Beginners in hobby robotics want a small humanoid robot that they can build over a weekend, program from a PC and take apart again. Present walking robots cost too much for a school club or a first project. We want a desktop servo humanoid, sold as a kit, that turns its head, raises each arm forwards and sideways, and walks on a table.

It is a cheap product, and cost matters more than finish or fine movement. It is used indoors and dry. Builders will knock joints out of line and strip gears, so joints must be easy to reset and servos easy to change with small hand tools. They will also want somewhere to mount small circuits of their own.

The maker is a small electronics kit firm. It buys from the usual trade suppliers: machining, printing, casting, moulding, sheet metal, circuit boards, die cutting and stock hobby components.

| Need | Target or limit |
|---|---|
| Volume | 1,000 kits a year |
| Driven joints | nine servos |
| Height standing, leads included | 220 mm at most |
| Width, arms hanging | 150 mm at most |
| Mass with cells | 260 g at most |
| Walking on a flat table | 10 mm forward a step, or more |
| Load in each hand | 10 g |
| Supply | household cells, primary or rechargeable, 6 V nominal at most |
| Cell change | without a tool |
| A joint held fast | no damage to servo or wiring |
| PC link | RS-232 |
| Builder's own circuits | holes at 2.54 mm pitch |

**Design reasoning**

## What the nine servos have to bear

A cheap robot of this size points to the common 8 g hobby servo: 23 × 11.5 × 21 mm, 0.127 N m at stall on 6 V. Rechargeable cells give 4.8 V, hence about 0.102 N m, and I rate it at two thirds of that, 0.068 N m. I work with 240 g, or 2.4 N.

- **Standing on one foot.** With the legs 38 mm apart, the ankle sees 2.4 N × 19 mm = 46 N mm. I allow 60 N mm for a moving step.
- **A jammed ankle.** The full 127 N mm goes up through every joint of the leg.
- **An arm held out.** The load gives 0.098 N × 87 mm = 8.5 N mm, and the 16 g arm about 5 more. That is a fifth of the rating.

Head and arms use five servos: one for the neck, two at each shoulder. Each leg gets two.

## The main choices

| Question | Taken | Alternative | Why it loses |
|---|---|---|---|
| Leg axes | hip swivel, ankle roll | hip pitch, ankle pitch | nothing moves the weight over one foot |
| Frame | bent aluminium strip | moulded brackets | seven more mould tools for 1,000 kits a year |
| Holding servos | foam tape | screws through both ears | the ears span 32 mm; the strip is 20 wide and the shin's legs 19.5 long |
| Cells | four rechargeable AAA, 48 g | four AA, about 100 g | brings the robot to about 292 g, over the limit |
| Torso | moulded box | folded sheet box | posts, servo guides and hatch become extra pieces |

## Walking without knees

The free foot pushes off with its outer edge, and the body leans over the standing sole. Both hips then swivel 20° and carry the free foot forward. From a square stance it gains 38 × sin 20° = 13 mm, and in steady walking the body gains the same each step.

The sole is 46.5 × 58 mm. Its inner edge lies 4.5 mm from the robot's middle, so the weight must move at least that far. With the centre of mass some 65 mm above the ankles (an estimate), an 11° lean moves it 12 mm. The ankle sits 14.5 mm from the inner edge and 32 mm from the outer one, which leaves a long edge to push with.

With both hips turned 25° the same way, the soles keep 38 × cos 25° − 29 = 5.4 mm between them. One hip turning in alone brings them together at about 13°. The controller must therefore move the hips as a pair.

## Keeping a leg on its tape

The tape lets go at 0.6 MPa, and under moving load it should see no more than about 0.085 MPa.

A plain channel taped on the ankle servo's end is too weak. The 14 × 11 mm patch bridges the channel's 6 mm hole, which leaves it a modulus of 271 mm³, so a step gives 60 / 271 = 0.22 MPa, over twice the moving-load figure, and a stall 0.47 MPa. I add a stay behind the shin. Its head lies under the hip horn, so body weight presses that pad instead of opening a joint. Its tail is taped along the servo's base, where ankle torque acts in shear: 0.14 MPa at stall, even if this patch carried it all. The pads above and below the horn share the moment; one whole pad alone would see 127 / 667 = 0.19 MPa at stall and 0.09 MPa in a step.

The hip servo hangs under the torso. Tape alone would see 127 / 424 = 0.30 MPa at stall, so a post behind each hip servo takes a screw through its rear ear.

The hip screw has a hexagon socket. A stub key enters at the channel's open side and reaches it through the stay, so a leg comes off its spline with the tape in place.

## Head and arms

The head is a bare servo. Its horn is fixed to the neck channel and its case turns. The neck channel is the same piece as the shin's.

The shoulder pitch servos lie on the torso with their shafts outward. An angle bracket on each horn carries the roll servo, so that the two axes cross. Roll must reach 10° in and 90° out. A 20-tooth spline can leave 9° to trim, and 99° is more than the servo's 90° each way. I fit the horn two teeth (36°) off, and the servo works from −46° to +54°.

The hand is a hooked forearm, a square loop hung on the hook, and a fixed claw. A tenth axis for grip isn't available.

## A torso sized by its cells

The 52 × 47.5 mm cell holder sets the height of 51 mm. Switch and plugs beside it bring the width to 75 mm. The board lies under the holder, and the depth is 30 mm. The hatch opens to the back, and a ribbon under the cells lifts them out.

Nine leads run outside the frame, with a loop at each joint, to two ties on the back cover. The keyed plugs stand 6 mm proud for the fingers.

## Materials and processes

| Pieces | Material | Process | What it asks of the shape |
|---|---|---|---|
| Torso shell, back cover, battery door | ABS | injection moulding | 1.5 mm walls, draft; one slide, for the shell's hip posts |
| Channel, stay, shoulder bracket, forearm, wrist, claw, foot bracket | aluminium 5052-H32, 1 mm | laser, brake | 1 mm inside radius, flats for tape |
| Soles | FR4, 1.6 mm | board making | flat panel, drilled |
| CPU board | FR4 | board making, populated | bays round the holder's posts |
| Pads and patches | foam tape, 1 mm | steel-rule die | five plain outlines |

The strips are 20 mm wide at most and need no tooling of their own but a mandrel for the wrist and a 12 mm blade for the channel. Servos, horns, screws, holder, switch, headers, plugs and ties are bought.

The sole is a panel of six small boards with holes at 2.54 mm pitch. It is flat and cheap, and gives the builder's circuits a place.

## When a joint is held fast

Nine stalled servos could draw 9 × 0.65 = 5.9 A. The supply plug has two 3 A ways for each pole. A resettable fuse covers shorts, and a transistor blocks reversed cells. A single stall is too small for the fuse to see. The controller therefore reads the servo current at rest and in pauses, and cuts the servo supply after 2 s over 0.35 A. A step-up converter keeps the logic alive when the cells sag.

## Building and taking apart

1. Fit board, holder, back cover, cells and door.
2. Plug in all nine servos, the hip plugs first passing through their posts. The board holds each servo at its fitting angle while its horn goes on.
3. Build the legs, then the neck and head, then the arms.
4. Tie the leads, leave the tape a day to bond, and trim the centres in software.

Two 1 mm pins centre each horn on a strip while it is stuck down. A kit uses 11 round pads and holds 30, because horns will be stuck again. Every servo change means peeling tape, so the kit also holds a spare of each patch.

## Check against the brief

| Target | Verdict |
|---|---|
| 1,000 a year, cheap | only three pieces need moulds of their own; not costed, so parts and tools must be priced before release |
| Nine servos | met: five for head and arms, four for the legs; the head turns 80° each way, and the arms rise 80° forwards and 90° sideways |
| Height 220 mm | met: 181 to the head, about 193 over its lead |
| Width 150 mm | met: 131 |
| Mass 260 g | about 240 estimated; to be tested on the scales |
| 10 mm a step | 13 in steady walking by geometry, and in the first and last step the foot still gains 38 × sin 20° = 13 mm, though the body only about half that; slip to be tested |
| 10 g a hand | servo and tape bear it while moving (0.03 MPa at the wrist, against 0.085); holding to be tested, and the tape's creep with it |
| Household cells, 6 V | voltage met: 4.8 V; walking to be tested, as the cells sag below the servos' 4.8 V under load. Of the two kinds that the brief allows, the kit calls for rechargeable cells, which hold about 3.9 V in a step's 2 A peak; alkaline ones would fall to between 3.9 and 3.1 V when fresh, where a servo may stall at 127 × 3.1 / 6 = 66 N mm, and lower as they empty. At 3.9 V the servo should still stall at 127 × 3.9 / 6 = 83 N mm or more, over a step's 60, but two thirds of that is 55, so the step then goes beyond my rating; its pull at that voltage is to be measured, and the ankles need a stronger servo or a step that asks less of them |
| Cell change | met: two latches, no tool |
| Joint held fast | to be tested; it rests on the controller's program |
| RS-232 | met: a level shifter on the board, a three-pin header and a serial lead in the set |
| 2.54 mm holes | met along each column of the soles; the columns are 2.5 to 6 mm apart, and pins must be cut flush underneath |
| Weekend build, servo change with small hand tools | not shown yet: both are to be timed with beginners, using a screwdriver, the 1.5 mm key and cutters for the ties, and the tape's day to bond counts |

The weak spots come from my own trades for price, and the first two stay open:

- Leg tape in a step sees 0.09 MPa if one hip pad bears it all, over the moving-load figure, and in a stall more still, so it will creep and horns will need resetting. How the two pads share the moment must be worked out; if either stays over, horn, pads and strips must grow.
- A claw jammed against a stalled roll servo puts about 0.33 MPa on the wrist tape, nearly four times that figure; the hook, the loop and the claw's palm must be longer, and the two patches between them about 15 mm wide instead of 7.5.
- Each limb hangs on one servo shaft with no second bearing.
- There are no brakes, so the robot goes slack when switched off.

design.py (build123d, millimetres) builds the pieces and their assembly, and ends with product, the parts list, where each made piece names the folder of its shop programs. Its other words: bodies: what moves as one, the first standing still; joins: how the copies of a body hold; joints: a tree, each at 0 in the pose drawn; holds_by: the pair that keeps a setting, or hand, or load; flexible: thin and springy; cables: drawn only; order: each copy with the way it comes from, and how far; show: about six seconds of the product at work; in_place: wound, tied or threaded where it sits; yearly: how many are made in a year; spec: the ratings, loads, sizes and flows of such a product; drives: what moves each axis; tools: tool points with their payload; balances: it walks, flies, swims or balances. Part 1 of 2:

FILE: design.py
"""Petit Robo: a nine-servo desktop humanoid of bent aluminium strips, held together by foam tape. Right and left are the robot's own."""

import math

from build123d import *


# Frame strips; legs are outside sizes
STRIP_W = 20
STRIP_T = 1
BEND_R = 1
HUB_HOLE = 6  # passes a horn's hub, or the screwdriver
CHANNEL_LEG = 19.5
CHANNEL_H = 14
CHANNEL_AXIS = 11.5  # from the web to the servo's axis
CHANNEL_END_R = 8  # on the upper leg
STAY_W = 11  # the shin stay, behind the ankle servo
STAY_DROP = 33
STAY_SHOULDER = 3.3  # from the hip axis to where its head narrows
STAY_PLAY = 0.2  # in the channel's notch
STAY_HOLE = 4  # passes the hip screw and its key
NOTCH_R = 0.5
SHOULDER_REACH = 12.5  # from the corner to the roll axis
SHOULDER_AHEAD = 19  # from the corner to the pitch axis
SHOULDER_END_R = 8
FOOT_RISE = 22.5  # from the base to the ankle axis
FOOT_BASE = 19
FOREARM_L = 49
FOREARM_HOOK = 11
FOREARM_DROP = 1.5  # from the roll axis to the forearm's upper end
WRIST_W = 13.5
WRIST_H = 15
WRIST_TOP = 11
WRIST_SIDE = 11
CLAW_THUMB = 5
CLAW_PALM = 12
CLAW_FACET = 11.5
CLAW_SPREAD = 65  # bend at each side of the palm
CLAW_CURL = 50  # bend at each knuckle
# Each strip: where it starts along x, its legs, and the bends between them
CHANNEL = (CHANNEL_AXIS - CHANNEL_LEG, (CHANNEL_LEG, CHANNEL_H, CHANNEL_LEG), (90, 90))
SHOULDER = (-STRIP_W / 2, (STRIP_W / 2 + SHOULDER_REACH, SHOULDER_AHEAD + STRIP_W / 2), (90,))
FOOT = (0, (FOOT_RISE, FOOT_BASE), (90,))  # and a half round about the ankle axis
FOREARM = (0, (FOREARM_L, FOREARM_HOOK), (90,))
WRIST = (-WRIST_SIDE, (WRIST_SIDE, WRIST_W, WRIST_H, WRIST_TOP), (90, 90, 90))
CLAW = (-CLAW_THUMB, (CLAW_THUMB, CLAW_PALM, CLAW_FACET, CLAW_FACET, CLAW_FACET), (CLAW_SPREAD, CLAW_SPREAD, CLAW_CURL, CLAW_CURL))

# Double-sided acrylic foam tape that lets go at 0.6 MPa. A step (0.06 N m) asks 0.09 of the tapes in a shin, and a stalled ankle 0.19.
# A hip servo is screwed by its ear as well: its tape sees 0.06 and 0.14, and ear and post alone bear a stalled ankle at 13 MPa.
# Tape creeps under lasting load: the set has 30 round pads, 19 of them to stick horns anew, and a spare of each patch
TAPE_T = 1
TAPE_CORNER = 0.5
PAD_D = 19
LARGE_TAPE = (16, 18)
NARROW_TAPE = (7.5, 18)
SMALL_TAPE = (14, 11)
LONG_TAPE = (21, 11)

# Servo: the case's top is z = 0, the output's axis is z, the lead leaves at +x
SERVO_L = 23
SERVO_W = 11.5
SERVO_H = 21
SERVO_NEAR = 5.5  # from the axis to the lead's end
SERVO_FAR = SERVO_L - SERVO_NEAR
SERVO_MID = SERVO_NEAR - SERVO_L / 2
SERVO_CORNER = 0.8
SERVO_SEAMS = (8.5, 18)  # between the three shells, below the top
SEAM = 0.25
EAR_SPAN = 32
EAR_PITCH = 28
EAR_HOLE = 2
EAR_ROOT = 10.5
EAR_TIP = 7.5
EAR_T = 1.5
EAR_DROP = 5  # from the top to the ears' underside
EAR_RIB = (3.2, 1.8, 0.8)  # long, high, thick; one on each side of the hole
EAR_RIB_AT = 3.3
EAR_RIB_SLANT = 25
COLLAR_D = 10.5
COLLAR_H = 3.5
GEAR_COVER_D = 5.5
GEAR_COVER_AT = 6
LABEL_RECESS = (5.5, 10)
LABEL_AT = 14
CASE_SCREW_PITCH = (19.5, 8)
CASE_SCREW_HEAD = 2.2
BASE_DIMPLE = 1.5
LEAD_DROP = 19  # from the top to the lead's exit
WIRE_D = 1
SPLINE_D = 3.9
SPLINE_ROOT = 3.5
SPLINE_TEETH = 20
SHAFT_FOOT = 0.5
SHAFT_TOP = 6.1
LEAD_IN = 0.3

# Round horn, in the servo's frame
HORN_D = 20
HORN_T = 1.2
HORN_FACE = 8.4
HUB_D = 5.5
HUB_FOOT = 3.8
HORN_WELL_D = 3.4
HORN_WELL = 1.5
HORN_HOLE = 1
HORN_RADII = (4.7, 6.7, 8.7)
HORN_SEAT = HORN_FACE - HORN_T - TAPE_T  # the face of a strip that lies behind the disc
HORN_SCREW = (1.7, 5, 3.2, 1.4)  # thread, length, head, head's height
# The ankle servo stands under the hip horn's screw, so that one has a hexagon socket: a stub key (short arm 6) goes in at the channel's
# open side and up through the stay, and the leg comes off its spline with every tape in place
HIP_KEY = (1.5, 0.9)  # the socket across its flats, and its depth
HORN_PILOT = 1.3
HORN_PINS = 2 * HORN_RADII[1]  # two 1 mm pins through horn, pad and strip centre and clock the horn while it is stuck on

# Sole: a panel of six spare adapter boards
PCB_T = 1.6
PIN_PITCH = 2.54
PIN_HOLE = 1
TILE_W = 15.5
TILE_L = 29
TILES = (3, 2)
SOLE_W = TILES[0] * TILE_W
SOLE_L = TILES[1] * TILE_L
SCORE_W = 0.6  # the V-scores between the tiles, 90 degrees; the board machine only marks them
TILE_ROWS = ((-5.5, 8), (-3, 10), (3, 5), (5.5, 11))  # each row's place across the tile, and its holes
TILE_FIRST = -5 * PIN_PITCH
TILE_LONE = (-5.5, 12)  # the single pad in the corner

# Torso, in its own frame: the chest's outside is z = 0, z runs to the back and y down
TORSO_W = 75
TORSO_H = 51
TORSO_D = 30
WALL = 1.5
TORSO_CORNER = 2
CHEST_EDGE = 1.5
DRAFT = 0.5
ROOT_R = 0.6
SMALL_R = 0.4
RIM = TORSO_D - WALL
RIM_GROWTH = 2 * RIM * math.tan(math.radians(DRAFT))
CASE_SCREW = (2.2, 6.5, 4.2, 1.8)  # thread, length, head, head's height
BOSS_D = 4.4
PILOT_D = 1.75
PILOT_FLOOR = 1.05
CLEAR_D = 2.6
POST_PITCH = (64.6, 40.6)
POST_TOP = 9
WELL_D = 4.6  # the cover's screw wells
WELL_WALL = 1
BOSS_DRAFT = 0.6
HOLDER_POST_D = 4.3
PILOT_LEAD = 0.2
REST_Y = 19.7  # two ribs carry the holder's free corners, outside the board
RIB_T = 1.2
GUIDE_H = 3  # the guides on top and underneath that place the taped parts
GUIDE_PLAY = 0.1
GUIDE_L = 16  # of the hip servos' rails
LEAD_GAP = 4.4  # between the stops of a hip servo, and on down its post: the plug passes on edge
HIP_POST_W = (11, 9)  # a post behind each hip servo takes the screw of its ear; at the root and at the ear
HIP_BOSS_L = 6
EAR_PILOT = (1.35, 4.5)  # across and deep

# Back cover and battery door
HATCH = (49, 46)  # the opening over the cells
HATCH_R = 1.5
DOOR = (51, 49)
DOOR_PLAY = 0.2
DOOR_LIP = 2.5
LATCH_L = 30  # the lip is cut free over this length, and bends by the catch: 0.8% of strain, 4.5 N
LATCH_W = 8
LATCH_CATCH = 0.5
LATCH_LEAD = 1.5
LATCH_LAND = 0.5
LATCH_Y = HATCH[1] / 2 - DOOR_PLAY
LATCH_Z = -WALL - GUIDE_PLAY
PLUG_PLAY = 0.2  # in the cover's keyed slots
TIES = {-1: 21, 1: 26}  # the leads' tie above (-1) and below (1): its place along x
TIE_OUT = 6.5  # from the torso's wall to the middle of the loop
TIE_Z = 31.9
TIE_LOOP = 7.5
TIE_STRAP = (2.5, 1)
TIE_HEAD = (5, 4.7, 3.6)
LUG_SLOT = (3.5, 3)
LUG_BAR = 3

# CPU board, in its own frame
BOARD_ENDS = (-35, 23)
BOARD_W = 38
BOARD_X = 12.7
BOARD_Z = 6.5
BOARD_NOTCH = (6, 1.5)  # clears the cover's posts
POST_ROOM = 3.2  # round the holder's posts
BOARD_HOLES = [(x, y) for x in (-31.5, 10.5) for y in (-15.5, 15.5)]
CHANNELS = 9
HEADER_AT = (18.5, 4)
HEADER_PIN = 0.64
HEADER_OUT = 6
PIN_TAIL = 3
HEADER_STACK = 14  # stacking headers: the plugs stand 6 out of the back, where fingers grip them
PLUG = (7.6, 2.5, 14)  # three-way servo plug, Futaba J, 2.54 pitch
PLUG_KEY = (1.1, 0.7)  # its fin, beside the pulse wire
PLUG_KEY_AT = (-PLUG[0] / 2, (PLUG[1] - PLUG_KEY[1]) / 2)
SERIAL_AT = (18.5, -12.5)
POWER_AT = (-25.8, 0)
XH_PITCH = 2.5  # JST XH
XH_WAYS = 4  # two for each pole
XH_BODY = (7, 12.4, 6.1)
XH_MOUTH = 9.2  # from the pins to the mouth
XH_PLUG = (7.5, 10.8, 4.2)
XH_PLUG_OUT = 2.3
XH_PLAY = 0.1
XH_AXIS = XH_BODY[2] / 2
XH_BACK = -XH_MOUTH - XH_PLUG_OUT  # where the wires enter the plug
SOCKET_WALL = 0.7
CRIMP_W = 1.6
CRIMP_GRIP = 0.6  # a hole that is tight on a pin
CRIMP_SUNK = 1

# Holder for four AAA cells (IEC R03), in its own frame
HOLDER_L = 52
HOLDER_W = 47.5
HOLDER_H = 12
HOLDER_WALL = 1.5
HOLDER_Z = 15.3  # its underside in the torso; it opens to the back
HOLDER_HOLE = 2.4
HOLDER_HOLES = [(-12, -17.25), (12, 17.25)]
HOLDER_SCREW = (2.2, 13, 3.8)  # thread, length, countersunk head
HEAD_SUNK = 0.1
CELL_PITCH = 11.5
CELL_D = 10.3
CELL_L = 44.3
CELL_CAP = (3.7, 1.2)
CONTACT_T = 0.4
CONTACT_STUD = 0.7
SPRING_WIRE = 0.7
SPRING_L = 3.2  # as the cell presses it
CELL_PLAY = 0.3
CELL_CLIP = (6, 2.9)  # the clips' width, and how far they reach past a cell's middle
CELL_Z = HOLDER_WALL + CELL_D / 2
CELL_PLACES = [((k - 1.5) * CELL_PITCH, -1 if k % 2 else 1) for k in range(4)]  # across, and the way that the plus cap points
CONTACT_X = HOLDER_L / 2 - HOLDER_WALL - CONTACT_T
TERMINAL_Y = 14.5  # the two solder rivets in the end wall
TERMINAL_D = 2
TERMINAL_X = -HOLDER_L / 2 - 0.5
SWITCH_WIRE_D = 1.4  # 0.5 mm2, thin wall, soldered at both ends
PLUG_WIRE_D = 1.3  # AWG 22 (0.33 mm2), for the JST crimp SXH-001T-P0.6: AWG 28 to 22, 0.9 to 1.9 over the insulation
RIBBON_W = 6  # the pull ribbon under the cells
RIBBON_T = 0.1
RIBBON_X = 6.5  # between the clips and a screw
RIBBON_STUCK = 15  # its end under the holder
RIBBON_TAIL = 30
RIBBON_CREST = 0.8  # its radius over the ribs
CELL_AXIS = CELL_Z + RIBBON_T  # the cells lie on the ribbon

# Rocker switch KCD11, cut-out 13.5 x 8.5
SWITCH_X = -31
SWITCH_RIM = (15, 10.5, 1.5)
SWITCH_CUT = (13.5, 8.5)
SWITCH_DEPTH = 10.5
SWITCH_TAB = (0.8, 2.8, 6)
SWITCH_TABS = (0, 5)
SWITCH_TILT = 11

# Skeleton: the hip and shoulder pitch axes lie in y = 0
LEG_X = 19
SOLE_GAP = 9
SOLE_TOE = -41
CHEST_Y = -21
NECK_Y = -7
PITCH_X = 32  # the pitch servos' tops
EAR_GAP = 0.2
ANKLE_Z = PCB_T + TAPE_T + FOOT_RISE
ANKLE_Y = -CHANNEL_AXIS - EAR_GAP - EAR_DROP
SHIN_Z = ANKLE_Z + SERVO_FAR + TAPE_T
HIP_Z = SHIN_Z + CHANNEL_H - STRIP_T + HORN_SEAT
WAIST_Z = HIP_Z + SERVO_H + TAPE_T
TOP_Z = WAIST_Z + TORSO_H
SHOULDER_Z = TOP_Z + TAPE_T + SERVO_W / 2
NECK_Z = TOP_Z + 2 * TAPE_T + CHANNEL_H + HORN_FACE
ROLL_X = PITCH_X + HORN_FACE + TAPE_T + SHOULDER_REACH
ROLL_Y = HORN_SEAT - SHOULDER_AHEAD
ARM_OUT = SERVO_W / 2 + TAPE_T + STRIP_T  # from the roll axis to the forearm's outside
HOOK_Z = -FOREARM_DROP - FOREARM_L + STRIP_T  # the hook's upper face
WRIST_Z = HOOK_Z + TAPE_T + STRIP_T - WRIST_H  # the wrist's underside
CLAW_TIP_Z = WRIST_Z - TAPE_T - CLAW_FACET * sum(math.sin(math.radians(CLAW_SPREAD + k * CLAW_CURL)) for k in range(3))
STAY_Y = ANKLE_Y + SERVO_H + TAPE_T  # its front face
STAY = (0, (STAY_Y + STRIP_T, STAY_DROP), (90,))  # and a round head under the hip horn
SERVO_STOP = SERVO_NEAR + GUIDE_PLAY - CHEST_Y  # in the torso's frame: the face behind the hip and pitch servos
EAR_SEAT = TORSO_H / 2 + TAPE_T + SERVO_H - EAR_DROP  # the hip posts' ends
EAR_SCREW_Z = SERVO_MID + EAR_PITCH / 2 - CHEST_Y  # and the screws in them
NOTCH_W = STAY_W + 2 * STAY_PLAY  # the channel's notch guides the stay, and at the neck it sits on the shell's guides
NOTCH_Y = STAY_Y - STAY_PLAY
# Two 1 mm pins through foot bracket and sole set the foot straight: one pair of holes for each side
SOLE_INSET = (SOLE_GAP + SOLE_W) / 2 - LEG_X
FOOT_PINS = [side * (column - SOLE_INSET) for side in (-1, 1) for column in (TILE_W + TILE_ROWS[1][0], TILE_ROWS[2][0])]
FOOT_PINS_BACK = SOLE_TOE + TILE_L / 2 - TILE_FIRST - ANKLE_Y + HORN_SEAT

SIDES = {-1: "right", 1: "left"}
HEAD_TURN = 8
ARM_FORWARD = {-1: 9, 1: 15}
ARM_SPREAD = {-1: -3, 1: 0}

ON_FLOOR = (Align.CENTER, Align.CENTER, Align.MIN)
HANGING = (Align.CENTER, Align.CENTER, Align.MAX)
FROM_MOUTH = (Align.MIN, Align.CENTER, Align.CENTER)
FROM_LEFT = (Align.MIN, Align.CENTER)
FROM_RIGHT = (Align.MAX, Align.CENTER)


def strip_section(start, legs, bends):
    """The edge of a strip in XZ: the first leg lies on z = 0, and every bend folds toward the inside."""
    outer, inner, heading = [Vector(start, 0)], [Vector(start, STRIP_T)], 0
    for leg, bend in zip(legs, (*bends, 0)):
        outer.append(outer[-1] + Vector(leg, 0).rotate(Axis.Z, heading))
        inner.append(outer[-1] + Vector(-STRIP_T * math.tan(math.radians(bend / 2)), STRIP_T).rotate(Axis.Z, heading))
        heading += bend
    with BuildSketch(Plane.XZ) as section:
        with BuildLine():
            FilletPolyline(*outer, radius=BEND_R + STRIP_T)
            Line(outer[-1], inner[-1])
            FilletPolyline(*inner[::-1], radius=BEND_R)
            Line(inner[0], outer[0])
        make_face()
    return section.sketch


def make_channel():
    section = strip_section(*CHANNEL)
    with BuildPart() as channel:
        extrude(section, amount=STRIP_W / 2, both=True)
        fillet(channel.edges().filter_by(Axis.Z).group_by(Axis.X)[0].group_by(Axis.Z)[-1], CHANNEL_END_R)
        Hole(HUB_HOLE / 2)
        with BuildSketch():
            with Locations((-NOTCH_Y, 0)):
                RectangleRounded(CHANNEL_LEG, NOTCH_W, NOTCH_R, align=FROM_RIGHT)
        extrude(amount=STRIP_T, mode=Mode.SUBTRACT)
        with Locations((0, 0, CHANNEL_H)), GridLocations(0, HORN_PINS, 1, 2):
            Hole(HORN_HOLE / 2, STRIP_T)
    return channel.part


def make_shin_stay():
    """The hip horn stands on its head, and its tail lies on the ankle servo's base: it takes the weight, and the ankle's torque in shear."""
    section = strip_section(*STAY)
    with BuildPart() as stay:
        extrude(section, amount=STAY_W / 2, both=True)
        with BuildSketch():
            Circle(STRIP_W / 2)
            split(bisect_by=Plane.YZ, keep=Keep.BOTTOM)
            Rectangle(STAY_SHOULDER, STRIP_W, align=FROM_LEFT)
        extrude(amount=STRIP_T)
        fillet(stay.edges().filter_by(Axis.Z).filter_by_position(Axis.X, STAY_SHOULDER - 0.01, STAY_SHOULDER + 0.01), NOTCH_R)
        Hole(STAY_HOLE / 2)
    return stay.part


def make_shoulder_bracket():
    section = strip_section(*SHOULDER)
    with BuildPart() as bracket:
        extrude(section, amount=STRIP_W / 2, both=True)
        fillet(bracket.edges().filter_by(Axis.Z).group_by(Axis.X)[0], SHOULDER_END_R)
        with Locations(Location((0, 0, STRIP_T)), Location((SHOULDER_REACH, 0, SHOULDER_AHEAD), (0, 90, 0))):
            Hole(HUB_HOLE / 2, STRIP_T)  # for the roll horn's hub, and the driver's way to the pitch horn's screw
            with GridLocations(0, HORN_PINS, 1, 2):
                Hole(HORN_HOLE / 2, STRIP_T)
    return bracket.part


def make_foot_bracket():
    section = strip_section(*FOOT)
    with BuildPart() as bracket:
        extrude(section, amount=STRIP_W / 2, both=True)
        Cylinder(STRIP_W / 2, STRIP_T, align=ON_FLOOR)
        Hole(HUB_HOLE / 2)
        with GridLocations(0, HORN_PINS, 1, 2):
            Hole(HORN_HOLE / 2)
        with Locations(*[Location((FOOT_RISE, y, FOOT_PINS_BACK), (0, 90, 0)) for y in FOOT_PINS]):
            Hole(PIN_HOLE / 2, STRIP_T)
    return bracket.part


def make_forearm():
    section = strip_section(*FOREARM)
    with BuildPart() as forearm:
        extrude(section, amount=STRIP_W / 2, both=True)
    return forearm.part


def make_wrist():
    section = strip_section(*WRIST)
    with BuildPart() as wrist:
        extrude(section, amount=STRIP_W / 2, both=True)
    return wrist.part


def make_claw():
    section = strip_section(*CLAW)
    with BuildPart() as claw:
        extrude(section, amount=STRIP_W / 2, both=True)
    return claw.part


def make_round_pad():
    with BuildPart() as pad:
        with BuildSketch():
            Circle(PAD_D / 2)
            Circle(HUB_HOLE / 2, mode=Mode.SUBTRACT)
        extrude(amount=TAPE_T)
    return pad.part


def tape(size):
    with BuildPart() as patch:
        with BuildSketch():
            RectangleRounded(*size, TAPE_CORNER)
        extrude(amount=TAPE_T)
    return patch.part


def make_large_tape():
    return tape(LARGE_TAPE)


def make_narrow_tape():
    return tape(NARROW_TAPE)


def make_small_tape():
    return tape(SMALL_TAPE)


def make_long_tape():
    return tape(LONG_TAPE)


def tile_centres():
    return [((i - (TILES[0] - 1) / 2) * TILE_W, (j - (TILES[1] - 1) / 2) * TILE_L) for i in range(TILES[0]) for j in range(TILES[1])]


def tile_holes():
    return [(x, -TILE_FIRST - k * PIN_PITCH) for x, count in TILE_ROWS for k in range(count)] + [(TILE_LONE[0], -TILE_LONE[1])]


def score_lines():
    """Where the tiles meet, along x and along y."""
    return [[(k - count / 2) * size for k in range(1, count)] for count, size in zip(TILES, (TILE_W, TILE_L))]


def make_sole():
    with BuildPart() as sole:
        with BuildSketch():
            Rectangle(SOLE_W, SOLE_L)
            with Locations(*tile_centres()), Locations(*tile_holes()):
                Circle(PIN_HOLE / 2, mode=Mode.SUBTRACT)
        extrude(amount=PCB_T)
        for plane, places in zip((Plane.XZ, Plane.YZ), score_lines()):
            with BuildSketch(plane):
                with Locations(*[(at, PCB_T) for at in places]):
                    RegularPolygon(SCORE_W / 2, 4)
            extrude(amount=SOLE_L, both=True, mode=Mode.SUBTRACT)
    return sole.part


def shell_guides():
    """The ribs outside, each from the rim toward the chest: the wall (-1 top, 1 underside), its two edges along x, and where it ends in z."""
    rail, ear, key = SERVO_W / 2 + GUIDE_PLAY, PITCH_X - EAR_DROP, NOTCH_W / 2 - GUIDE_PLAY
    half = [
        *[(1, LEG_X + s * rail, LEG_X + s * (rail + RIB_T), RIM - GUIDE_L) for s in SIDES],  # a hip servo lies between two rails
        *[(1, LEG_X + s * LEAD_GAP / 2, LEG_X + s * (rail + RIB_T), SERVO_STOP) for s in SIDES],  # and against two stops
        (-1, PITCH_X - SERVO_H, ear - GUIDE_PLAY, SERVO_STOP),  # a pitch servo lies against two stops, with its ear between them
        (-1, ear + EAR_T + GUIDE_PLAY, PITCH_X, SERVO_STOP),
        (-1, key - RIB_T, key, NECK_Y + NOTCH_Y + 2 * GUIDE_PLAY - CHEST_Y),  # in the neck channel's notch
    ]
    return [(wall, s * a, s * b, end) for wall, a, b, end in half for s in SIDES]


def hip_post():
    """It hangs from the underside, behind a hip servo, whose ear is screwed on its end: ear and post take most of the leg's moment off the tape."""
    root, end, boss = TORSO_H / 2 - WALL / 2, EAR_SEAT + WALL, EAR_SEAT - HIP_BOSS_L
    with BuildPart() as post:
        with BuildSketch(Plane.XY.offset(RIM)):
            Polygon((-HIP_POST_W[0] / 2, root), (HIP_POST_W[0] / 2, root), (HIP_POST_W[1] / 2, end), (-HIP_POST_W[1] / 2, end), align=None)
            with Locations((0, root)):  # the lead's window
                RectangleRounded(LEAD_GAP, 2 * (boss - root), WALL, mode=Mode.SUBTRACT)
        extrude(amount=SERVO_STOP - RIM, taper=DRAFT)
        with BuildSketch(Plane.XY.offset(RIM)):
            with Locations((0, boss + SMALL_R)):
                Rectangle(BOSS_D, end - boss - SMALL_R, align=(Align.CENTER, Align.MIN))
        extrude(amount=EAR_SCREW_Z + BOSS_D / 2 - RIM, taper=DRAFT)
        fillet(post.edges().group_by(Axis.Z)[-1].filter_by(Axis.Y), WALL)
        split(bisect_by=Plane.XZ.offset(-EAR_SEAT))
    return post.part


def ear_pilots():
    d, depth = EAR_PILOT
    with BuildPart() as pilots:
        with Locations(*[Location((s * LEG_X, EAR_SEAT, EAR_SCREW_Z), (90, 0, 0)) for s in SIDES]):
            Cone(d / 2, d / 2 - depth * math.tan(math.radians(BOSS_DRAFT)), depth, align=ON_FLOOR)
            Cone(d / 2 + PILOT_LEAD, d / 2 - PILOT_LEAD, 2 * PILOT_LEAD, align=ON_FLOOR)  # lead-in
    return pilots.part


def make_torso_shell():
    post, pilots = hip_post(), ear_pilots()
    bosses = [
        ([(BOARD_X + x, y) for x, y in BOARD_HOLES], BOSS_D, BOARD_Z, BOARD_Z),  # places, diameter, top, and where the pilot hole begins
        (GridLocations(*POST_PITCH, 2, 2).local_locations, BOSS_D, POST_TOP, POST_TOP),
        (HOLDER_HOLES, HOLDER_POST_D, HOLDER_Z, POST_TOP),
    ]
    rest_l = (TORSO_H - WALL) / 2 - REST_Y
    with BuildPart() as shell:
        with BuildSketch():
            RectangleRounded(TORSO_W, TORSO_H, TORSO_CORNER)
        extrude(amount=RIM, taper=-DRAFT)
        fillet(shell.edges().group_by(Axis.Z)[0], CHEST_EDGE)
        for wall, a, b, end in shell_guides():
            with BuildSketch(Plane.XY.offset(RIM)):
                with Locations(((a + b) / 2, wall * TORSO_H / 2)):
                    Rectangle(abs(b - a), 2 * GUIDE_H)
            extrude(amount=end - RIM, taper=DRAFT)
        borders = ShapeList(edge for wall in shell.faces().sort_by(SortBy.AREA)[-4:-2] for edge in wall.edges())
        fillet(borders.filter_by_position(Axis.Z, CHEST_EDGE, RIM - SMALL_R).filter_by_position(Axis.X, -PITCH_X - RIB_T, PITCH_X + RIB_T), SMALL_R)  # the guides' roots
        with GridLocations(2 * LEG_X, 0, 2, 1):
            add(post)
        add(pilots, mode=Mode.SUBTRACT)
        with BuildSketch(Plane.XY.offset(RIM)):
            RectangleRounded(TORSO_W + RIM_GROWTH - 2 * WALL, TORSO_H + RIM_GROWTH - 2 * WALL, TORSO_CORNER - WALL / 2)
        extrude(amount=WALL - RIM, taper=DRAFT, mode=Mode.SUBTRACT)
        for places, d, top, mouth in bosses:
            with BuildSketch(Plane.XY.offset(top)):
                with Locations(*places):
                    Circle(d / 2)
            extrude(amount=WALL - top, taper=-BOSS_DRAFT)
        with BuildSketch(Plane.XY.offset(HOLDER_Z)):
            with Locations(*[(x, -math.copysign(REST_Y + rest_l / 2, y)) for x, y in HOLDER_HOLES]):
                RectangleRounded(0.6 * WALL, rest_l, SMALL_R)
        extrude(amount=WALL - HOLDER_Z, taper=-DRAFT)
        fillet(shell.edges(Select.NEW).filter_by(lambda edge: edge.length > HOLDER_Z / 2), SMALL_R)
        fillet(shell.faces().filter_by(Plane.XY).sort_by(Axis.Z)[1].edges(), ROOT_R)
        with BuildSketch(Plane.XY.offset(HOLDER_Z)):  # the tall posts' holes are stepped
            with Locations(*HOLDER_HOLES):
                Circle(HOLDER_HOLE / 2)
        extrude(amount=POST_TOP - HOLDER_Z, taper=BOSS_DRAFT, mode=Mode.SUBTRACT)
        for places, d, top, mouth in bosses:
            with BuildSketch(Plane.XY.offset(mouth)):
                with Locations(*places):
                    Circle(PILOT_D / 2)
            extrude(amount=PILOT_FLOOR - mouth, taper=BOSS_DRAFT, mode=Mode.SUBTRACT)
            with Locations((0, 0, mouth)), Locations(*places):  # lead-in
                Cone(PILOT_D / 2 - PILOT_LEAD, PILOT_D / 2 + PILOT_LEAD, 2 * PILOT_LEAD, align=HANGING, mode=Mode.SUBTRACT)
        fillet(shell.edges().filter_by_position(Axis.Z, PILOT_FLOOR - 0.01, PILOT_FLOOR + 0.01), SMALL_R)
    return shell.part


def screw_wells():
    """The room for the cover's screws, from its outside down to the posts."""
    floor = POST_TOP + WALL - RIM
    with BuildPart() as wells:
        with BuildSketch(Plane.XY.offset(floor)):
            with GridLocations(*POST_PITCH, 2, 2):
                Circle(WELL_D / 2)
        extrude(amount=WALL - floor, taper=-DRAFT)
        fillet(wells.edges().group_by(Axis.Z)[0], SMALL_R / 2)
        with Locations((0, 0, floor)), GridLocations(*POST_PITCH, 2, 2):
            Cylinder(CLEAR_D / 2, WALL, align=HANGING)
    return wells.part


def make_back_cover():
    wells = screw_wells()
    with BuildPart() as cover:
        with BuildSketch() as plate:
            RectangleRounded(TORSO_W + RIM_GROWTH, TORSO_H + RIM_GROWTH, TORSO_CORNER + RIM_GROWTH / 2)
            with Locations(*[(x, wall * TORSO_H / 2) for wall, x in TIES.items()]):  # a lug for each tie
                RectangleRounded(LUG_SLOT[0] + 2 * WALL, 2 * TIE_OUT + LUG_BAR, WALL)
            fillet([v for v in plate.vertices() if math.isclose(abs(v.Y), (TORSO_H + RIM_GROWTH) / 2) and 0 < v.X < POST_PITCH[0] / 2], WALL)
        extrude(amount=WALL)
        chamfer(cover.faces().sort_by(Axis.Z)[-1].edges(), WALL / 5)
        with BuildSketch(Plane.XY.offset(POST_TOP - RIM)):  # the wells' outsides pilot the cover in the shell's corners
            with GridLocations(*POST_PITCH, 2, 2):
                Circle(WELL_D / 2 + WELL_WALL)
        extrude(amount=RIM - POST_TOP, taper=-DRAFT)
        chamfer(cover.edges().group_by(Axis.Z)[0], LEAD_IN)
        fillet([root.edge() for root in cover.faces().filter_by(Plane.XY).sort_by(Axis.Z)[-2].inner_wires()], SMALL_R)
        add(wells, mode=Mode.SUBTRACT)
        with BuildSketch():
            RectangleRounded(*HATCH, HATCH_R)
            with Locations((SWITCH_X, 0)):
                RectangleRounded(*SWITCH_CUT, SMALL_R, rotation=90)
            with Locations(*[(x, wall * (TORSO_H / 2 + TIE_OUT - (LUG_BAR + LUG_SLOT[1]) / 2)) for wall, x in TIES.items()]):
                RectangleRounded(*LUG_SLOT, SMALL_R)
            for (x, y), rows in ((HEADER_AT, CHANNELS), (SERIAL_AT, 1)):  # a plug passes only with its fin in a notch
                with Locations((BOARD_X + x, y)):
                    RectangleRounded(PLUG[0] + 2 * PLUG_PLAY, (rows - 1) * PIN_PITCH + PLUG[1] + 2 * PLUG_PLAY, SMALL_R)
                    with Locations(PLUG_KEY_AT), GridLocations(0, PIN_PITCH, 1, rows):
                        RectangleRounded(2 * (PLUG_KEY[0] + PLUG_PLAY), PLUG_KEY[1] + 2 * PLUG_PLAY, SMALL_R)
        extrude(amount=WALL, mode=Mode.SUBTRACT)
    return cover.part


def make_battery_door():
    """It lies on the back cover with its lip in the hatch, and comes off when thumb and finger pinch the two latches."""
    lip = HATCH[0] - 2 * DOOR_PLAY, 2 * LATCH_Y
    inside, tip, foot = LATCH_Y - RIB_T, HATCH[1] / 2 + LATCH_CATCH, LATCH_Z - LATCH_LAND - LATCH_LEAD
    lean = math.tan(math.radians(2 * DRAFT))
    with BuildPart() as door:
        with BuildSketch():
            RectangleRounded(*DOOR, TORSO_CORNER)
            with GridLocations(0, 2 * (LATCH_Y + WALL), 1, 2):
                RectangleRounded(LATCH_L, 2 * WALL, ROOT_R, mode=Mode.SUBTRACT)
        extrude(amount=WALL, taper=2 * DRAFT)
        chamfer(door.faces().sort_by(Axis.Z)[-1].edges(), WALL / 5)
        with BuildSketch():
            RectangleRounded(*lip, HATCH_R + ROOT_R)
        extrude(amount=-DOOR_LIP, taper=2 * DRAFT)
        with BuildSketch(Plane.XY.offset(-DOOR_LIP)):
            RectangleRounded(lip[0] - 2 * RIB_T, 2 * (inside + lean * DOOR_LIP), HATCH_R + ROOT_R - RIB_T)
        extrude(amount=DOOR_LIP, taper=2 * DRAFT, mode=Mode.SUBTRACT)
        with BuildSketch():  # this rib keeps the cells down
            SlotOverall(3 * CELL_PITCH + CELL_D / 2, 0.6 * WALL, rotation=90)
        extrude(amount=-DOOR_LIP, taper=2 * DRAFT)
        fillet(door.faces().filter_by(Plane.XY).sort_by(SortBy.AREA)[-2].edges(), SMALL_R)
        with BuildSketch(Plane.XY.offset(WALL)):  # slots free the latches
            with GridLocations(0, 2 * inside - RIB_T, 1, 2):
                SlotOverall(LATCH_L, RIB_T + 2 * lean * WALL)
        extrude(amount=-WALL, taper=2 * DRAFT, mode=Mode.SUBTRACT)
        with BuildSketch():  # their grips
            with GridLocations(0, inside + LATCH_Y, 1, 2):
                Rectangle(LATCH_W, RIB_T)
        extrude(amount=2 * WALL, taper=2 * DRAFT)
        with BuildSketch(Plane.YZ):  # and their barbs
            Polygon((inside, 0), (inside - lean * foot, foot), (LATCH_Y - GUIDE_PLAY, foot), (tip, foot + LATCH_LEAD), (tip, LATCH_Z), (LATCH_Y - lean * LATCH_Z, LATCH_Z), (LATCH_Y, 0), align=None)
            mirror(about=Plane.YZ)
        extrude(amount=LATCH_W / 2, both=True)
    return door.part


def board_outline():
    left, right = BOARD_ENDS
    corner = 0.4 * POST_ROOM
    sides = []
    for x, y in HOLDER_HOLES:  # each long side has a bay for one of the holder's posts
        x, bay, edge = x - BOARD_X, abs(y) - POST_ROOM, BOARD_W / 2
        side = [
            (left, edge), (x - POST_ROOM, edge), (x - POST_ROOM, abs(y) - corner), (x - corner, bay), (x + corner, bay), (x + POST_ROOM, abs(y) - corner), (x + POST_ROOM, edge),
            (right - sum(BOARD_NOTCH), edge), (right - BOARD_NOTCH[0], edge - BOARD_NOTCH[1]), (right, edge - BOARD_NOTCH[1]),
        ]
        sides.append([(u, math.copysign(v, y)) for u, v in side])
    return sides[0] + sides[1][::-1]


def make_cpu_board():
    with BuildPart() as board:
        with BuildSketch():
            Polygon(*board_outline(), align=None)
            with Locations(*BOARD_HOLES):
                Circle(CLEAR_D / 2, mode=Mode.SUBTRACT)
            with Locations(HEADER_AT), GridLocations(PIN_PITCH, PIN_PITCH, 3, CHANNELS):
                Circle(PIN_HOLE / 2, mode=Mode.SUBTRACT)
            with Locations(SERIAL_AT), GridLocations(PIN_PITCH, 0, 3, 1):
                Circle(PIN_HOLE / 2, mode=Mode.SUBTRACT)
            with Locations(POWER_AT), GridLocations(0, XH_PITCH, 1, XH_WAYS):
                Circle(PIN_HOLE / 2, mode=Mode.SUBTRACT)
        extrude(amount=PCB_T)
    return board.part


def make_servo_case():
    with BuildPart() as case:
        with BuildSketch():
            with Locations((SERVO_MID, 0)):
                RectangleRounded(SERVO_L, SERVO_W, SERVO_CORNER)
        extrude(amount=-SERVO_H)
        fillet(case.edges().group_by(Axis.Z)[0] + case.edges().group_by(Axis.Z)[-1], SERVO_CORNER / 2)
        for drop in SERVO_SEAMS:
            with BuildSketch(Plane.XY.offset(-drop)):
                with Locations((SERVO_MID, 0)):
                    Rectangle(EAR_SPAN, 2 * SERVO_W)
                    RectangleRounded(SERVO_L - 2 * SEAM, SERVO_W - 2 * SEAM, SERVO_CORNER - SEAM, mode=Mode.SUBTRACT)
            extrude(amount=SEAM, mode=Mode.SUBTRACT)
        with BuildSketch(Plane((SERVO_MID, 0, -EAR_DROP))) as ears:
            root = SERVO_L / 2 - SERVO_CORNER
            Polygon((0, -EAR_ROOT / 2), (root, -EAR_ROOT / 2), (EAR_SPAN / 2, -EAR_TIP / 2), (EAR_SPAN / 2, EAR_TIP / 2), (root, EAR_ROOT / 2), (0, EAR_ROOT / 2), align=None)
            fillet(ears.vertices().group_by(Axis.X)[-1], EAR_T)
            with Locations((EAR_PITCH / 2, 0)):
                Circle(EAR_HOLE / 2, mode=Mode.SUBTRACT)
            mirror(about=Plane.YZ)
        extrude(amount=EAR_T)
        for end in SIDES:
            for side in SIDES:
                along = Vector(end, 0).rotate(Axis.Z, -end * side * EAR_RIB_SLANT)
                with BuildSketch(Plane((SERVO_MID + end * (SERVO_L - EAR_RIB[2]) / 2, side * EAR_RIB_AT, EAR_T - EAR_DROP), x_dir=along, z_dir=along.cross(Vector(0, 0, 1)))):
                    Polygon((0, 0), (EAR_RIB[0], 0), (0, EAR_RIB[1]), align=None)
                extrude(amount=EAR_RIB[2] / 2, both=True)
        with BuildSketch(Plane.XY.offset(-SERVO_CORNER)):
            Circle(COLLAR_D / 2)
            with Locations((-GEAR_COVER_AT, 0)):
                Circle(GEAR_COVER_D / 2)
        extrude(amount=COLLAR_H + SERVO_CORNER)
        chamfer(case.edges().group_by(Axis.Z)[-1], SEAM)
        with Locations((-LABEL_AT, 0)):
            Box(*LABEL_RECESS, SEAM, mode=Mode.SUBTRACT)
        with Locations((0, 0, COLLAR_H)):
            Hole(SPLINE_D / 2 + 0.03, COLLAR_H - SHAFT_FOOT)
        with Locations((SERVO_MID, 0, -SERVO_H)), GridLocations(*CASE_SCREW_PITCH, 2, 2):  # four sunk screws draw the shells together
            Cylinder(CASE_SCREW_HEAD / 2 + 0.1, 1, align=ON_FLOOR, mode=Mode.SUBTRACT)
            with Locations((0, 0, SEAM)):
                Cylinder(CASE_SCREW_HEAD / 2 - 0.1, 1, align=ON_FLOOR)
                Box(1.4, 0.3, 1, mode=Mode.SUBTRACT)
                Box(0.3, 1.4, 1, mode=Mode.SUBTRACT)
        with Locations((SERVO_MID, 0, -SERVO_H)):
            Cylinder(BASE_DIMPLE / 2, 2 * SEAM, mode=Mode.SUBTRACT)
        with Locations((SERVO_NEAR, 0, -LEAD_DROP)):  # the lead's exit
            Box(2 * WIRE_D, 3.6 * WIRE_D, 1.4 * WIRE_D, mode=Mode.SUBTRACT)
    return case.part


def spline_points(play=0):
    return [Vector((SPLINE_ROOT if k % 2 else SPLINE_D) / 2 + play, 0).rotate(Axis.Z, k * 180 / SPLINE_TEETH) for k in range(2 * SPLINE_TEETH)]


def make_servo_output():
    with BuildPart() as output:
        with Locations((0, 0, SHAFT_FOOT)):
            Cylinder(SPLINE_D / 2, COLLAR_H - SHAFT_FOOT, align=ON_FLOOR)
        with BuildSketch(Plane.XY.offset(COLLAR_H)):
            Polygon(*spline_points(-0.01), align=None)
        extrude(amount=SHAFT_TOP - COLLAR_H)
        with BuildSketch(Plane.XZ):  # lead-in for the horn
            Polygon((SPLINE_D / 2 - LEAD_IN, SHAFT_TOP), (SPLINE_D / 2, SHAFT_TOP - LEAD_IN), (SPLINE_D / 2, SHAFT_TOP), align=None)
        revolve(axis=Axis.Z, mode=Mode.SUBTRACT)
        with Locations((0, 0, SHAFT_TOP)):
            Hole(HORN_PILOT / 2, HORN_SCREW[1])
    return output.part


def make_horn():
    with BuildPart() as horn:
        with Locations((0, 0, HORN_FACE)):
            Cylinder(HORN_D / 2, HORN_T, align=HANGING)
            Cylinder(HUB_D / 2, HORN_FACE - HUB_FOOT, align=HANGING)
        chamfer(horn.edges().filter_by(GeomType.CIRCLE).group_by(Axis.Z)[0], 0.3)
        fillet(horn.edges().filter_by(GeomType.CIRCLE).group_by(Axis.Z)[-1], 0.3)
        with BuildSketch(Plane.XY.offset(HUB_FOOT)):
            Polygon(*spline_points(), align=None)
        extrude(amount=SHAFT_TOP - HUB_FOOT, mode=Mode.SUBTRACT)
        with Locations((0, 0, HORN_FACE)):
            CounterBoreHole(HORN_SCREW[0] / 2 + 0.1, HORN_WELL_D / 2, HORN_WELL)
            for radius in HORN_RADII:
                with PolarLocations(radius, 4):
                    Hole(HORN_HOLE / 2)
    return horn.part


def tapping_screw(d, length, head, height):
    with BuildPart() as screw:
        with BuildSketch(Plane.XZ):
            Polygon((0, -length), (0.1 * d, -length), (d / 2, 0.8 * d - length), (d / 2, 0), (head / 2, 0), (head / 2, 0.58 * height), (head / 3, height), (0, height), align=None)
        revolve(axis=Axis.Z)
        with Locations((0, 0, height)):  # cross recess
            Box(head / 2, d / 4, height, mode=Mode.SUBTRACT)
            Box(d / 4, head / 2, height, mode=Mode.SUBTRACT)
    return screw.part


def make_horn_screw():
    return tapping_screw(*HORN_SCREW)


def make_hip_screw():
    d, length, head, height = HORN_SCREW
    with BuildPart() as screw:
        with BuildSketch(Plane.XZ):
            Polygon((0, -length), (0.1 * d, -length), (d / 2, 0.8 * d - length), (d / 2, 0), (head / 2, 0), (head / 2, height), (0, height), align=None)
        revolve(axis=Axis.Z)
        chamfer(screw.edges().group_by(Axis.Z)[-1], d / 10)
        with BuildSketch(Plane.XY.offset(height)):
            RegularPolygon(HIP_KEY[0] / 2, 6, major_radius=False)
        extrude(amount=-HIP_KEY[1], mode=Mode.SUBTRACT)
    return screw.part


def make_ear_screw():
    return tapping_screw(*HORN_SCREW)


def make_case_screw():
    return tapping_screw(*CASE_SCREW)


def make_holder_screw():
    d, length, head = HOLDER_SCREW
    with BuildPart() as screw:
        with BuildSketch(Plane.XZ):
            Polygon((0, -length), (0.3 * d, -length), (d / 2, 0.4 * d - length), (d / 2, (d - head) / 2), (head / 2, 0), (0, 0), align=None)
        revolve(axis=Axis.Z)
        Box(head / 2, d / 4, 0.7 * d, mode=Mode.SUBTRACT)  # cross recess
        Box(d / 4, head / 2, 0.7 * d, mode=Mode.SUBTRACT)
    return screw.part


def make_cable_tie():
    """Closed about y, with its tail cut flush."""
    r, (width, thick) = TIE_LOOP / 2, TIE_STRAP
    with BuildPart() as tie:
        with Locations((-r - thick / 2, 0, -r)):
            Box(*TIE_HEAD, align=HANGING)
        fillet(tie.edges().filter_by(Axis.Z), thick)
        with BuildSketch(Plane.XZ):
            for reach, mode in ((r + thick, Mode.ADD), (r, Mode.SUBTRACT)):
                Circle(reach, mode=mode)
                Rectangle(reach, reach, align=Align.MAX, mode=mode)
        extrude(amount=width / 2, both=True)
    return tie.part


def stacking_pin():
    with BuildPart() as pin:
        with Locations((0, 0, -PIN_TAIL)):
            Box(HEADER_PIN, HEADER_PIN, PIN_TAIL + HEADER_STACK + HEADER_OUT, align=ON_FLOOR)
    return pin.part


def make_header_pin():
    return stacking_pin()


def make_servo_header():
    with BuildPart() as header:
        Box(3 * PIN_PITCH, CHANNELS * PIN_PITCH, HEADER_STACK, align=ON_FLOOR)
        with GridLocations(PIN_PITCH, PIN_PITCH, 3, CHANNELS):
            Box(HEADER_PIN, HEADER_PIN, HEADER_STACK, align=ON_FLOOR, mode=Mode.SUBTRACT)
    return header.part


def make_servo_plug_contact():
    with BuildPart() as contact:
        with Locations((0, 0, SOCKET_WALL)):
            Box(CRIMP_W, CRIMP_W, PLUG[2] - CRIMP_SUNK - SOCKET_WALL, align=ON_FLOOR)
            Box(CRIMP_GRIP, CRIMP_GRIP, HEADER_OUT, align=ON_FLOOR, mode=Mode.SUBTRACT)
    return contact.part


def make_servo_plug():
    with BuildPart() as plug:
        Box(*PLUG, align=ON_FLOOR)
        chamfer(plug.edges().filter_by(Axis.Z).group_by(Axis.Y)[0], 0.5)
        with Locations(PLUG_KEY_AT):
            Box(*PLUG_KEY, PLUG[2], align=(Align.MAX, Align.CENTER, Align.MIN))
        with GridLocations(PIN_PITCH, 0, 3, 1):
            Cone(CRIMP_W / 2, PIN_HOLE / 2, SOCKET_WALL, align=ON_FLOOR, mode=Mode.SUBTRACT)
            with Locations((0, 0, SOCKET_WALL)):
                Box(CRIMP_W, CRIMP_W, PLUG[2], align=ON_FLOOR, mode=Mode.SUBTRACT)
    return plug.part


def make_serial_pin():
    return stacking_pin()


def make_serial_header():
    with BuildPart() as header:
        Box(3 * PIN_PITCH, PIN_PITCH, HEADER_STACK, align=ON_FLOOR)
        with GridLocations(PIN_PITCH, 0, 3, 1):
            Box(CRIMP_GRIP, CRIMP_GRIP, HEADER_STACK, align=ON_FLOOR, mode=Mode.SUBTRACT)
    return header.part


def make_power_pin():
    """It rises from the board and turns toward the socket's mouth, at -x."""
    with BuildPart() as pin:
        with Locations((HEADER_PIN / 2, 0, XH_AXIS + HEADER_PIN / 2)):
            Box(HEADER_PIN, HEADER_PIN, XH_AXIS + PIN_TAIL, align=(Align.MAX, Align.CENTER, Align.MAX))
            Box(XH_MOUTH - SOCKET_WALL, HEADER_PIN, HEADER_PIN, align=(Align.MAX, Align.CENTER, Align.MAX))
    return pin.part


def make_power_socket():
    pin = make_power_pin()
    with BuildPart() as socket:
        with Locations((-XH_MOUTH, 0, XH_AXIS)):
            Box(*XH_BODY, align=FROM_MOUTH)
            Box(XH_PLUG[0] - XH_PLUG_OUT, XH_PLUG[1] + XH_PLAY, XH_PLUG[2] + XH_PLAY, align=FROM_MOUTH, mode=Mode.SUBTRACT)
            with Locations((0, 0, XH_AXIS / 2)):  # keyway
                Box(XH_PLUG[0] - XH_PLUG_OUT, XH_PITCH + XH_PLAY, XH_AXIS, align=FROM_MOUTH, mode=Mode.SUBTRACT)
        with GridLocations(0, XH_PITCH, 1, XH_WAYS):
            add(pin, mode=Mode.SUBTRACT)
    return socket.part


def make_power_plug_contact():
    with BuildPart() as contact:
        with Locations((XH_BACK + CRIMP_SUNK, 0, XH_AXIS)):
            Box(XH_PLUG[0] - CRIMP_SUNK, CRIMP_W, CRIMP_W, align=FROM_MOUTH)
            with Locations((CRIMP_SUNK, 0)):
                Box(XH_PLUG[0], CRIMP_GRIP, CRIMP_GRIP, align=FROM_MOUTH, mode=Mode.SUBTRACT)
    return contact.part


def make_power_plug():
    with BuildPart() as plug:
        with Locations((XH_BACK, 0, XH_AXIS)):
            Box(*XH_PLUG, align=FROM_MOUTH)
            with Locations((0, 0, XH_AXIS / 2)):  # key
                Box(XH_PLUG[0], XH_PITCH, XH_AXIS, align=FROM_MOUTH)
            with GridLocations(0, XH_PITCH, 1, XH_WAYS):
                Box(XH_PLUG[0], CRIMP_W, CRIMP_W, align=FROM_MOUTH, mode=Mode.SUBTRACT)
    return plug.part


def make_holder_tray():
    with BuildPart() as tray:
        with BuildSketch():
            RectangleRounded(HOLDER_L, HOLDER_W, 1)
        extrude(amount=HOLDER_H)
        with Locations((0, 0, HOLDER_WALL)):
            Box(HOLDER_L - 2 * HOLDER_WALL, 4 * CELL_PITCH - 0.7, HOLDER_H, align=ON_FLOOR, mode=Mode.SUBTRACT)
            with GridLocations(0, CELL_PITCH, 1, 3):  # ribs part the cells
                Box(HOLDER_L - 2 * HOLDER_WALL, 1, 3, align=ON_FLOOR)
        with Locations((0, 0, HOLDER_H)):  # room for fingers
            Box(HOLDER_L / 2, 2 * HOLDER_W, HOLDER_H, mode=Mode.SUBTRACT)
        with BuildSketch(Plane.YZ):  # clips keep the cells in
            Rectangle(HOLDER_W, CELL_Z + CELL_CLIP[1], align=(Align.CENTER, Align.MIN))
            with Locations(*[(y, CELL_Z + CELL_PLAY) for y, way in CELL_PLACES]):
                Circle(CELL_D / 2 + CELL_PLAY, mode=Mode.SUBTRACT)
        extrude(amount=CELL_CLIP[0] / 2, both=True)
        with Locations((0, 0, HOLDER_WALL)), Locations(*HOLDER_HOLES):
            CounterSinkHole(HOLDER_HOLE / 2, HOLDER_SCREW[2] / 2 + HEAD_SUNK, HOLDER_WALL, 90)
        with Locations(*[Location((TERMINAL_X, s * TERMINAL_Y, CELL_Z), (0, 90, 0)) for s in SIDES]):
            Cylinder(TERMINAL_D / 2, -TERMINAL_X - CONTACT_X, align=ON_FLOOR, mode=Mode.SUBTRACT)
    return tray.part


def make_holder_contacts():
    coil = Helix(pitch=SPRING_L / 3, height=SPRING_L, radius=0.3 * CELL_D, cone_angle=-20)
    with BuildPart() as spring:
        with BuildSketch(Plane(coil @ 0, z_dir=coil % 0)):
            Circle(SPRING_WIRE / 2)
        sweep(path=coil, is_frenet=True)
    with BuildPart() as contacts:
        with Locations(*[(end * (CONTACT_X + CONTACT_T / 2), y, CELL_Z) for y, way in CELL_PLACES for end in (-1, 1)]):
            Box(CONTACT_T, 0.8 * CELL_D, 0.7 * CELL_D)
        with Locations(*[Location((way * CONTACT_X, y, CELL_Z), (0, -90 * way, 0)) for y, way in CELL_PLACES]):
            Cylinder(CELL_CAP[0] / 2, CONTACT_STUD, align=ON_FLOOR)
        with Locations(*[Location((-way * CONTACT_X, y, CELL_Z), (0, 90 * way, 0)) for y, way in CELL_PLACES]):
            add(spring.part)
        with Locations(*[Location((TERMINAL_X, s * TERMINAL_Y, CELL_Z), (0, 90, 0)) for s in SIDES]):
            Cylinder(TERMINAL_D / 2, -TERMINAL_X - CONTACT_X, align=ON_FLOOR)
    return contacts.part

def make_pull_ribbon():
    """Stuck under the holder, it runs over the wall, under the four cells and back on top of them: a pull on its tail lifts them out one by one."""
    half, rows = RIBBON_T / 2, [y for y, way in CELL_PLACES]
    r, outside = CELL_D / 2 + half, -HOLDER_W / 2 - 3 * half
    reach = r * CELL_PITCH / (2 * (r + RIBBON_CREST))  # from a cell's middle to where the ribbon leaves it
    leaves = CELL_AXIS - math.sqrt(r ** 2 - reach ** 2)
    turns = [(rows[0] - r, CELL_AXIS), *[(y, leaves) for a, b in zip(rows, rows[1:]) for y in (a + reach, b - reach)], (rows[-1], CELL_AXIS + r)]
    with BuildPart() as band:
        with BuildSketch(Plane.YZ.offset(RIBBON_X)):
            with BuildLine():
                run = FilletPolyline((outside + RIBBON_STUCK, -half), (outside, -half), (outside, CELL_AXIS), radius=3 * half)
                for turn in turns:
                    run = TangentArc(run @ 1, turn, tangent=run % 1)
                PolarLine(run @ 1, RIBBON_TAIL, 180)
                offset(amount=half)
            make_face()
        extrude(amount=RIBBON_W / 2, both=True)
    return band.part


def make_cell():
    with BuildPart() as cell:
        Cylinder(CELL_D / 2, CELL_L - CELL_CAP[1], align=ON_FLOOR)
        fillet(cell.edges().filter_by(GeomType.CIRCLE), 0.5)
        Cylinder(CELL_CAP[0] / 2, CELL_L, align=ON_FLOOR)
    return cell.part


def make_switch_housing():
    with BuildPart() as housing:
        Box(*SWITCH_RIM, align=ON_FLOOR)
        fillet(housing.edges().filter_by(Axis.Z), 1)
        chamfer(housing.faces().sort_by(Axis.Z)[-1].edges(), 0.5)
        Box(SWITCH_CUT[0] - 0.3, SWITCH_CUT[1] - 0.3, SWITCH_DEPTH, align=HANGING)
        with BuildSketch(Plane.XZ):  # snap wedges, behind the cover
            end = SWITCH_CUT[0] / 2 - 0.2
            Polygon((end, -WALL), (end + 0.6, -WALL), (end, -0.65 * SWITCH_DEPTH), align=None)
            mirror(about=Plane.YZ)
        extrude(amount=SWITCH_CUT[1] / 4, both=True)
        with Locations((0, 0, -4)):  # well for the rocker
            Box(SWITCH_CUT[0] - 2.3, SWITCH_CUT[1] - 1.7, SWITCH_DEPTH, align=ON_FLOOR, mode=Mode.SUBTRACT)
        with Locations(Location((0, 0, SWITCH_RIM[2] / 2), (90, 0, 0))):
            Cylinder(0.65, SWITCH_CUT[1] - 0.8, mode=Mode.SUBTRACT)
        with Locations(*[(x, 0, -SWITCH_DEPTH) for x in SWITCH_TABS]):
            Box(*SWITCH_TAB, align=HANGING)
    return housing.part


def make_switch_rocker():
    reach, top = SWITCH_CUT[0] / 2 - 1.3, SWITCH_RIM[2] / 2 + 0.3
    rise = top + reach * math.tan(math.radians(SWITCH_TILT))
    with BuildPart() as rocker:
        with BuildSketch(Plane.XZ):
            Circle(reach)
            Polygon((0, top), (-reach, rise), (-reach, -2), (reach, -2), (reach, rise), align=None, mode=Mode.INTERSECT)
        extrude(amount=SWITCH_CUT[1] / 2 - 1, both=True)
        Cylinder(0.6, SWITCH_CUT[1] - 0.9, rotation=(90, 0, 0))
    return rocker.part


def frame(origin, x, z):
    return Plane(origin, x_dir=x, z_dir=z).location


def point(place, *at):
    return list((place * Pos(*at)).position)


def way(place, *along):
    return list((place * Pos(*along)).position - place.position)


UP, DOWN, FRONT, BACK = (0, 0, 1), (0, 0, -1), (0, -1, 0), (0, 1, 0)

# Frames inside the torso
torso = frame((0, CHEST_Y, WAIST_Z + TORSO_H / 2), (1, 0, 0), BACK)
board = torso * Pos(BOARD_X, 0, BOARD_Z)
header = board * Pos(*HEADER_AT, PCB_T)
plugs = [header * Pos(0, (k - (CHANNELS - 1) / 2) * PIN_PITCH, HEADER_STACK) for k in range(CHANNELS)]
servo_ways = [plug * at for plug in plugs for at in GridLocations(PIN_PITCH, 0, 3, 1)]
serial = board * Pos(*SERIAL_AT, PCB_T)
power = board * Pos(*POWER_AT, PCB_T)
power_ways = [power * at for at in GridLocations(0, XH_PITCH, 1, XH_WAYS)]
holder = torso * Pos(0, 0, HOLDER_Z)
ties = {wall: torso * frame((x, wall * (TORSO_H / 2 + TIE_OUT), TIE_Z), (0, wall, 0), DOWN) for wall, x in TIES.items()}
switch = torso * Pos(SWITCH_X, 0, TORSO_D) * Rot(0, 0, 90)

# Frames of the limbs; in a hand's frame x points outward
shoulder = {s: Pos(0, 0, SHOULDER_Z) * Rot(-ARM_FORWARD[s], 0, 0) for s in SIDES}
arm = {s: shoulder[s] * Pos(s * ROLL_X, ROLL_Y, 0) * Rot(0, -s * ARM_SPREAD[s], 0) for s in SIDES}
hand = {s: arm[s] * Pos(0, SERVO_H / 2, 0) * Rot(0, 0, 90 - 90 * s) for s in SIDES}

# The nine servos: neck, then right and left of shoulder pitch, shoulder roll, hip and ankle
shafts = [
    frame((0, NECK_Y, NECK_Z), BACK, DOWN),
    *[shoulder[s] * frame((s * PITCH_X, 0, 0), BACK, (s, 0, 0)) for s in SIDES],
    *[shoulder[s] * frame((s * ROLL_X, ROLL_Y, 0), UP, FRONT) for s in SIDES],
    *[frame((s * LEG_X, 0, HIP_Z), BACK, DOWN) for s in SIDES],
    *[frame((s * LEG_X, ANKLE_Y, ANKLE_Z), DOWN, FRONT) for s in SIDES],
]
cases = [
    shafts[0] * Rot(0, 0, -HEAD_TURN),
    *[frame((s * PITCH_X, 0, SHOULDER_Z), BACK, (s, 0, 0)) for s in SIDES],
    *[arm[s] * frame((0, 0, 0), UP, FRONT) for s in SIDES],
    *shafts[5:],
]

# Each servo's lead, in the order of the header's rows: its body, how many of its way points move with it, the way points up to its tie, and any whole twists
LEADS = [
    ("head", 1, [(-3, 5, 180), (-10, 12, 185), (-9, 18, 190), (2, 20, 192), (12, 17, 186), (17, 16, 179), (18, 15, 166), (16, 12, 157), (13, 10, 149)]),
    ("torso", 0, [(-14, 12, 141), (-20, 17, 140), (-23, 19, 145), (-14, 18, 155), (-5, 18, 163), (5, 19, 162), (9, 16, 155), (8, 12, 148), (12, 10.6, 143)]),
    ("torso", 0, [(10, 8.8, 142.3), (5, 7, 141.5), (-2, 3.5, 141.3), (-7.5, 5, 141.3), (-7.5, 10.5, 141), (-2, 12, 141), (8, 11.8, 141)]),
    ("right arm", 0, [(-56, 7, 162), (-54, 7, 170), (-48, 8, 173), (-41, 10, 169), (-35, 10, 168), (-25, 10, 169), (-14, 12, 171), (-7, 13, 166), (-2, 14, 158), (0, 15, 148), (8, 14.5, 142)]),
    ("left arm", 0, [(51, 10, 157), (43, 12, 158), (36, 14, 153), (31, 20, 147), (22, 26, 143), (10, 27, 141), (5, 21.5, 141), (10, 16, 142)]),
    ("torso", 0, [(-17, 13, 82), (-9, 19, 82), (3, 19, 82), (11, 15, 80), (18, 12.8, 78.3)]),
    ("torso", 0, [(19, 14, 82.5), (15, 18, 76), (4, 13, 69), (0, 10, 62), (6, 10, 56), (16, 12, 55), (20, 18, 58), (16, 23, 60), (7, 21, 63), (4, 19, 68), (7, 15, 75), (16, 11.8, 78)]),
    ("right shin", 3, [(-18, 6, 10), (-16, 14, 11), (-15, 17, 24), (-16, 15, 45), (-11, 16, 61), (-8, 19, 69), (-4, 18, 76), (4, 13, 79), (14, 10.6, 78.3)]),
    ("left shin", 3, [(17, 3, 11), (11, 5, 10), (7, 8, 16), (3, 11, 29), (1, 13, 45), (-5, 15, 62), (-4, 14, 70), (0, 10, 77), (12, 9, 78.3)], 1),
]
UPPER_LEADS = 5
# Five leads go through the upper tie and round the torso's side, clear of the door and the serial plug; four go through the lower tie.
# Each way point of a bundle: the innermost lead's place, and how far the next lead lies behind it
BUNDLES = {-1: [((29, 12, 142), 1.2), ((38, 15, 136), 1.5), ((44.5, 15, 124), 1.9)], 1: [((34, 12, 81), 1.4), ((34, 19, 87), 2)]}
ARCH = {-1: (8, 7, 2), 1: (1, 8, -4)}  # the last way point, from the plug's top
ARCH_STEP = 1.6
LEAD_OUT = 0.3  # a lead runs straight this far from its servo
PLUG_OUT = 4  # and this far from its plug


def headings(points, first, last):
    steps = [(b - a).normalized() for a, b in zip(points, points[1:])]
    return [Vector(first), *[(a + b).normalized() for a, b in zip(steps, steps[1:])], Vector(last)]


def ribbon(points, leaving, arriving, first, last, turns=0):
    """A run of flat lead with a straight at each end: its places, its headings, and the way across it, which twists evenly from first to last."""
    points = [Vector(*p) for p in points]
    along = headings(points, leaving, arriving)
    along[1], along[-2] = along[0], along[-1]
    across = [Vector(*first)]
    for a, b in zip(along, along[1:]):
        across.append(across[-1] - (a + b) * (across[-1].dot(b) / (1 + a.dot(b))))
    twist = math.degrees(math.atan2(across[-1].cross(Vector(*last)).dot(along[-1]), across[-1].dot(Vector(*last)))) + 360 * turns
    return [(p, ahead, side.rotate(Axis((0, 0, 0), ahead), twist * min(max(k - 1, 0) / (len(points) - 3), 1))) for k, (p, ahead, side) in enumerate(zip(points, along, across))]
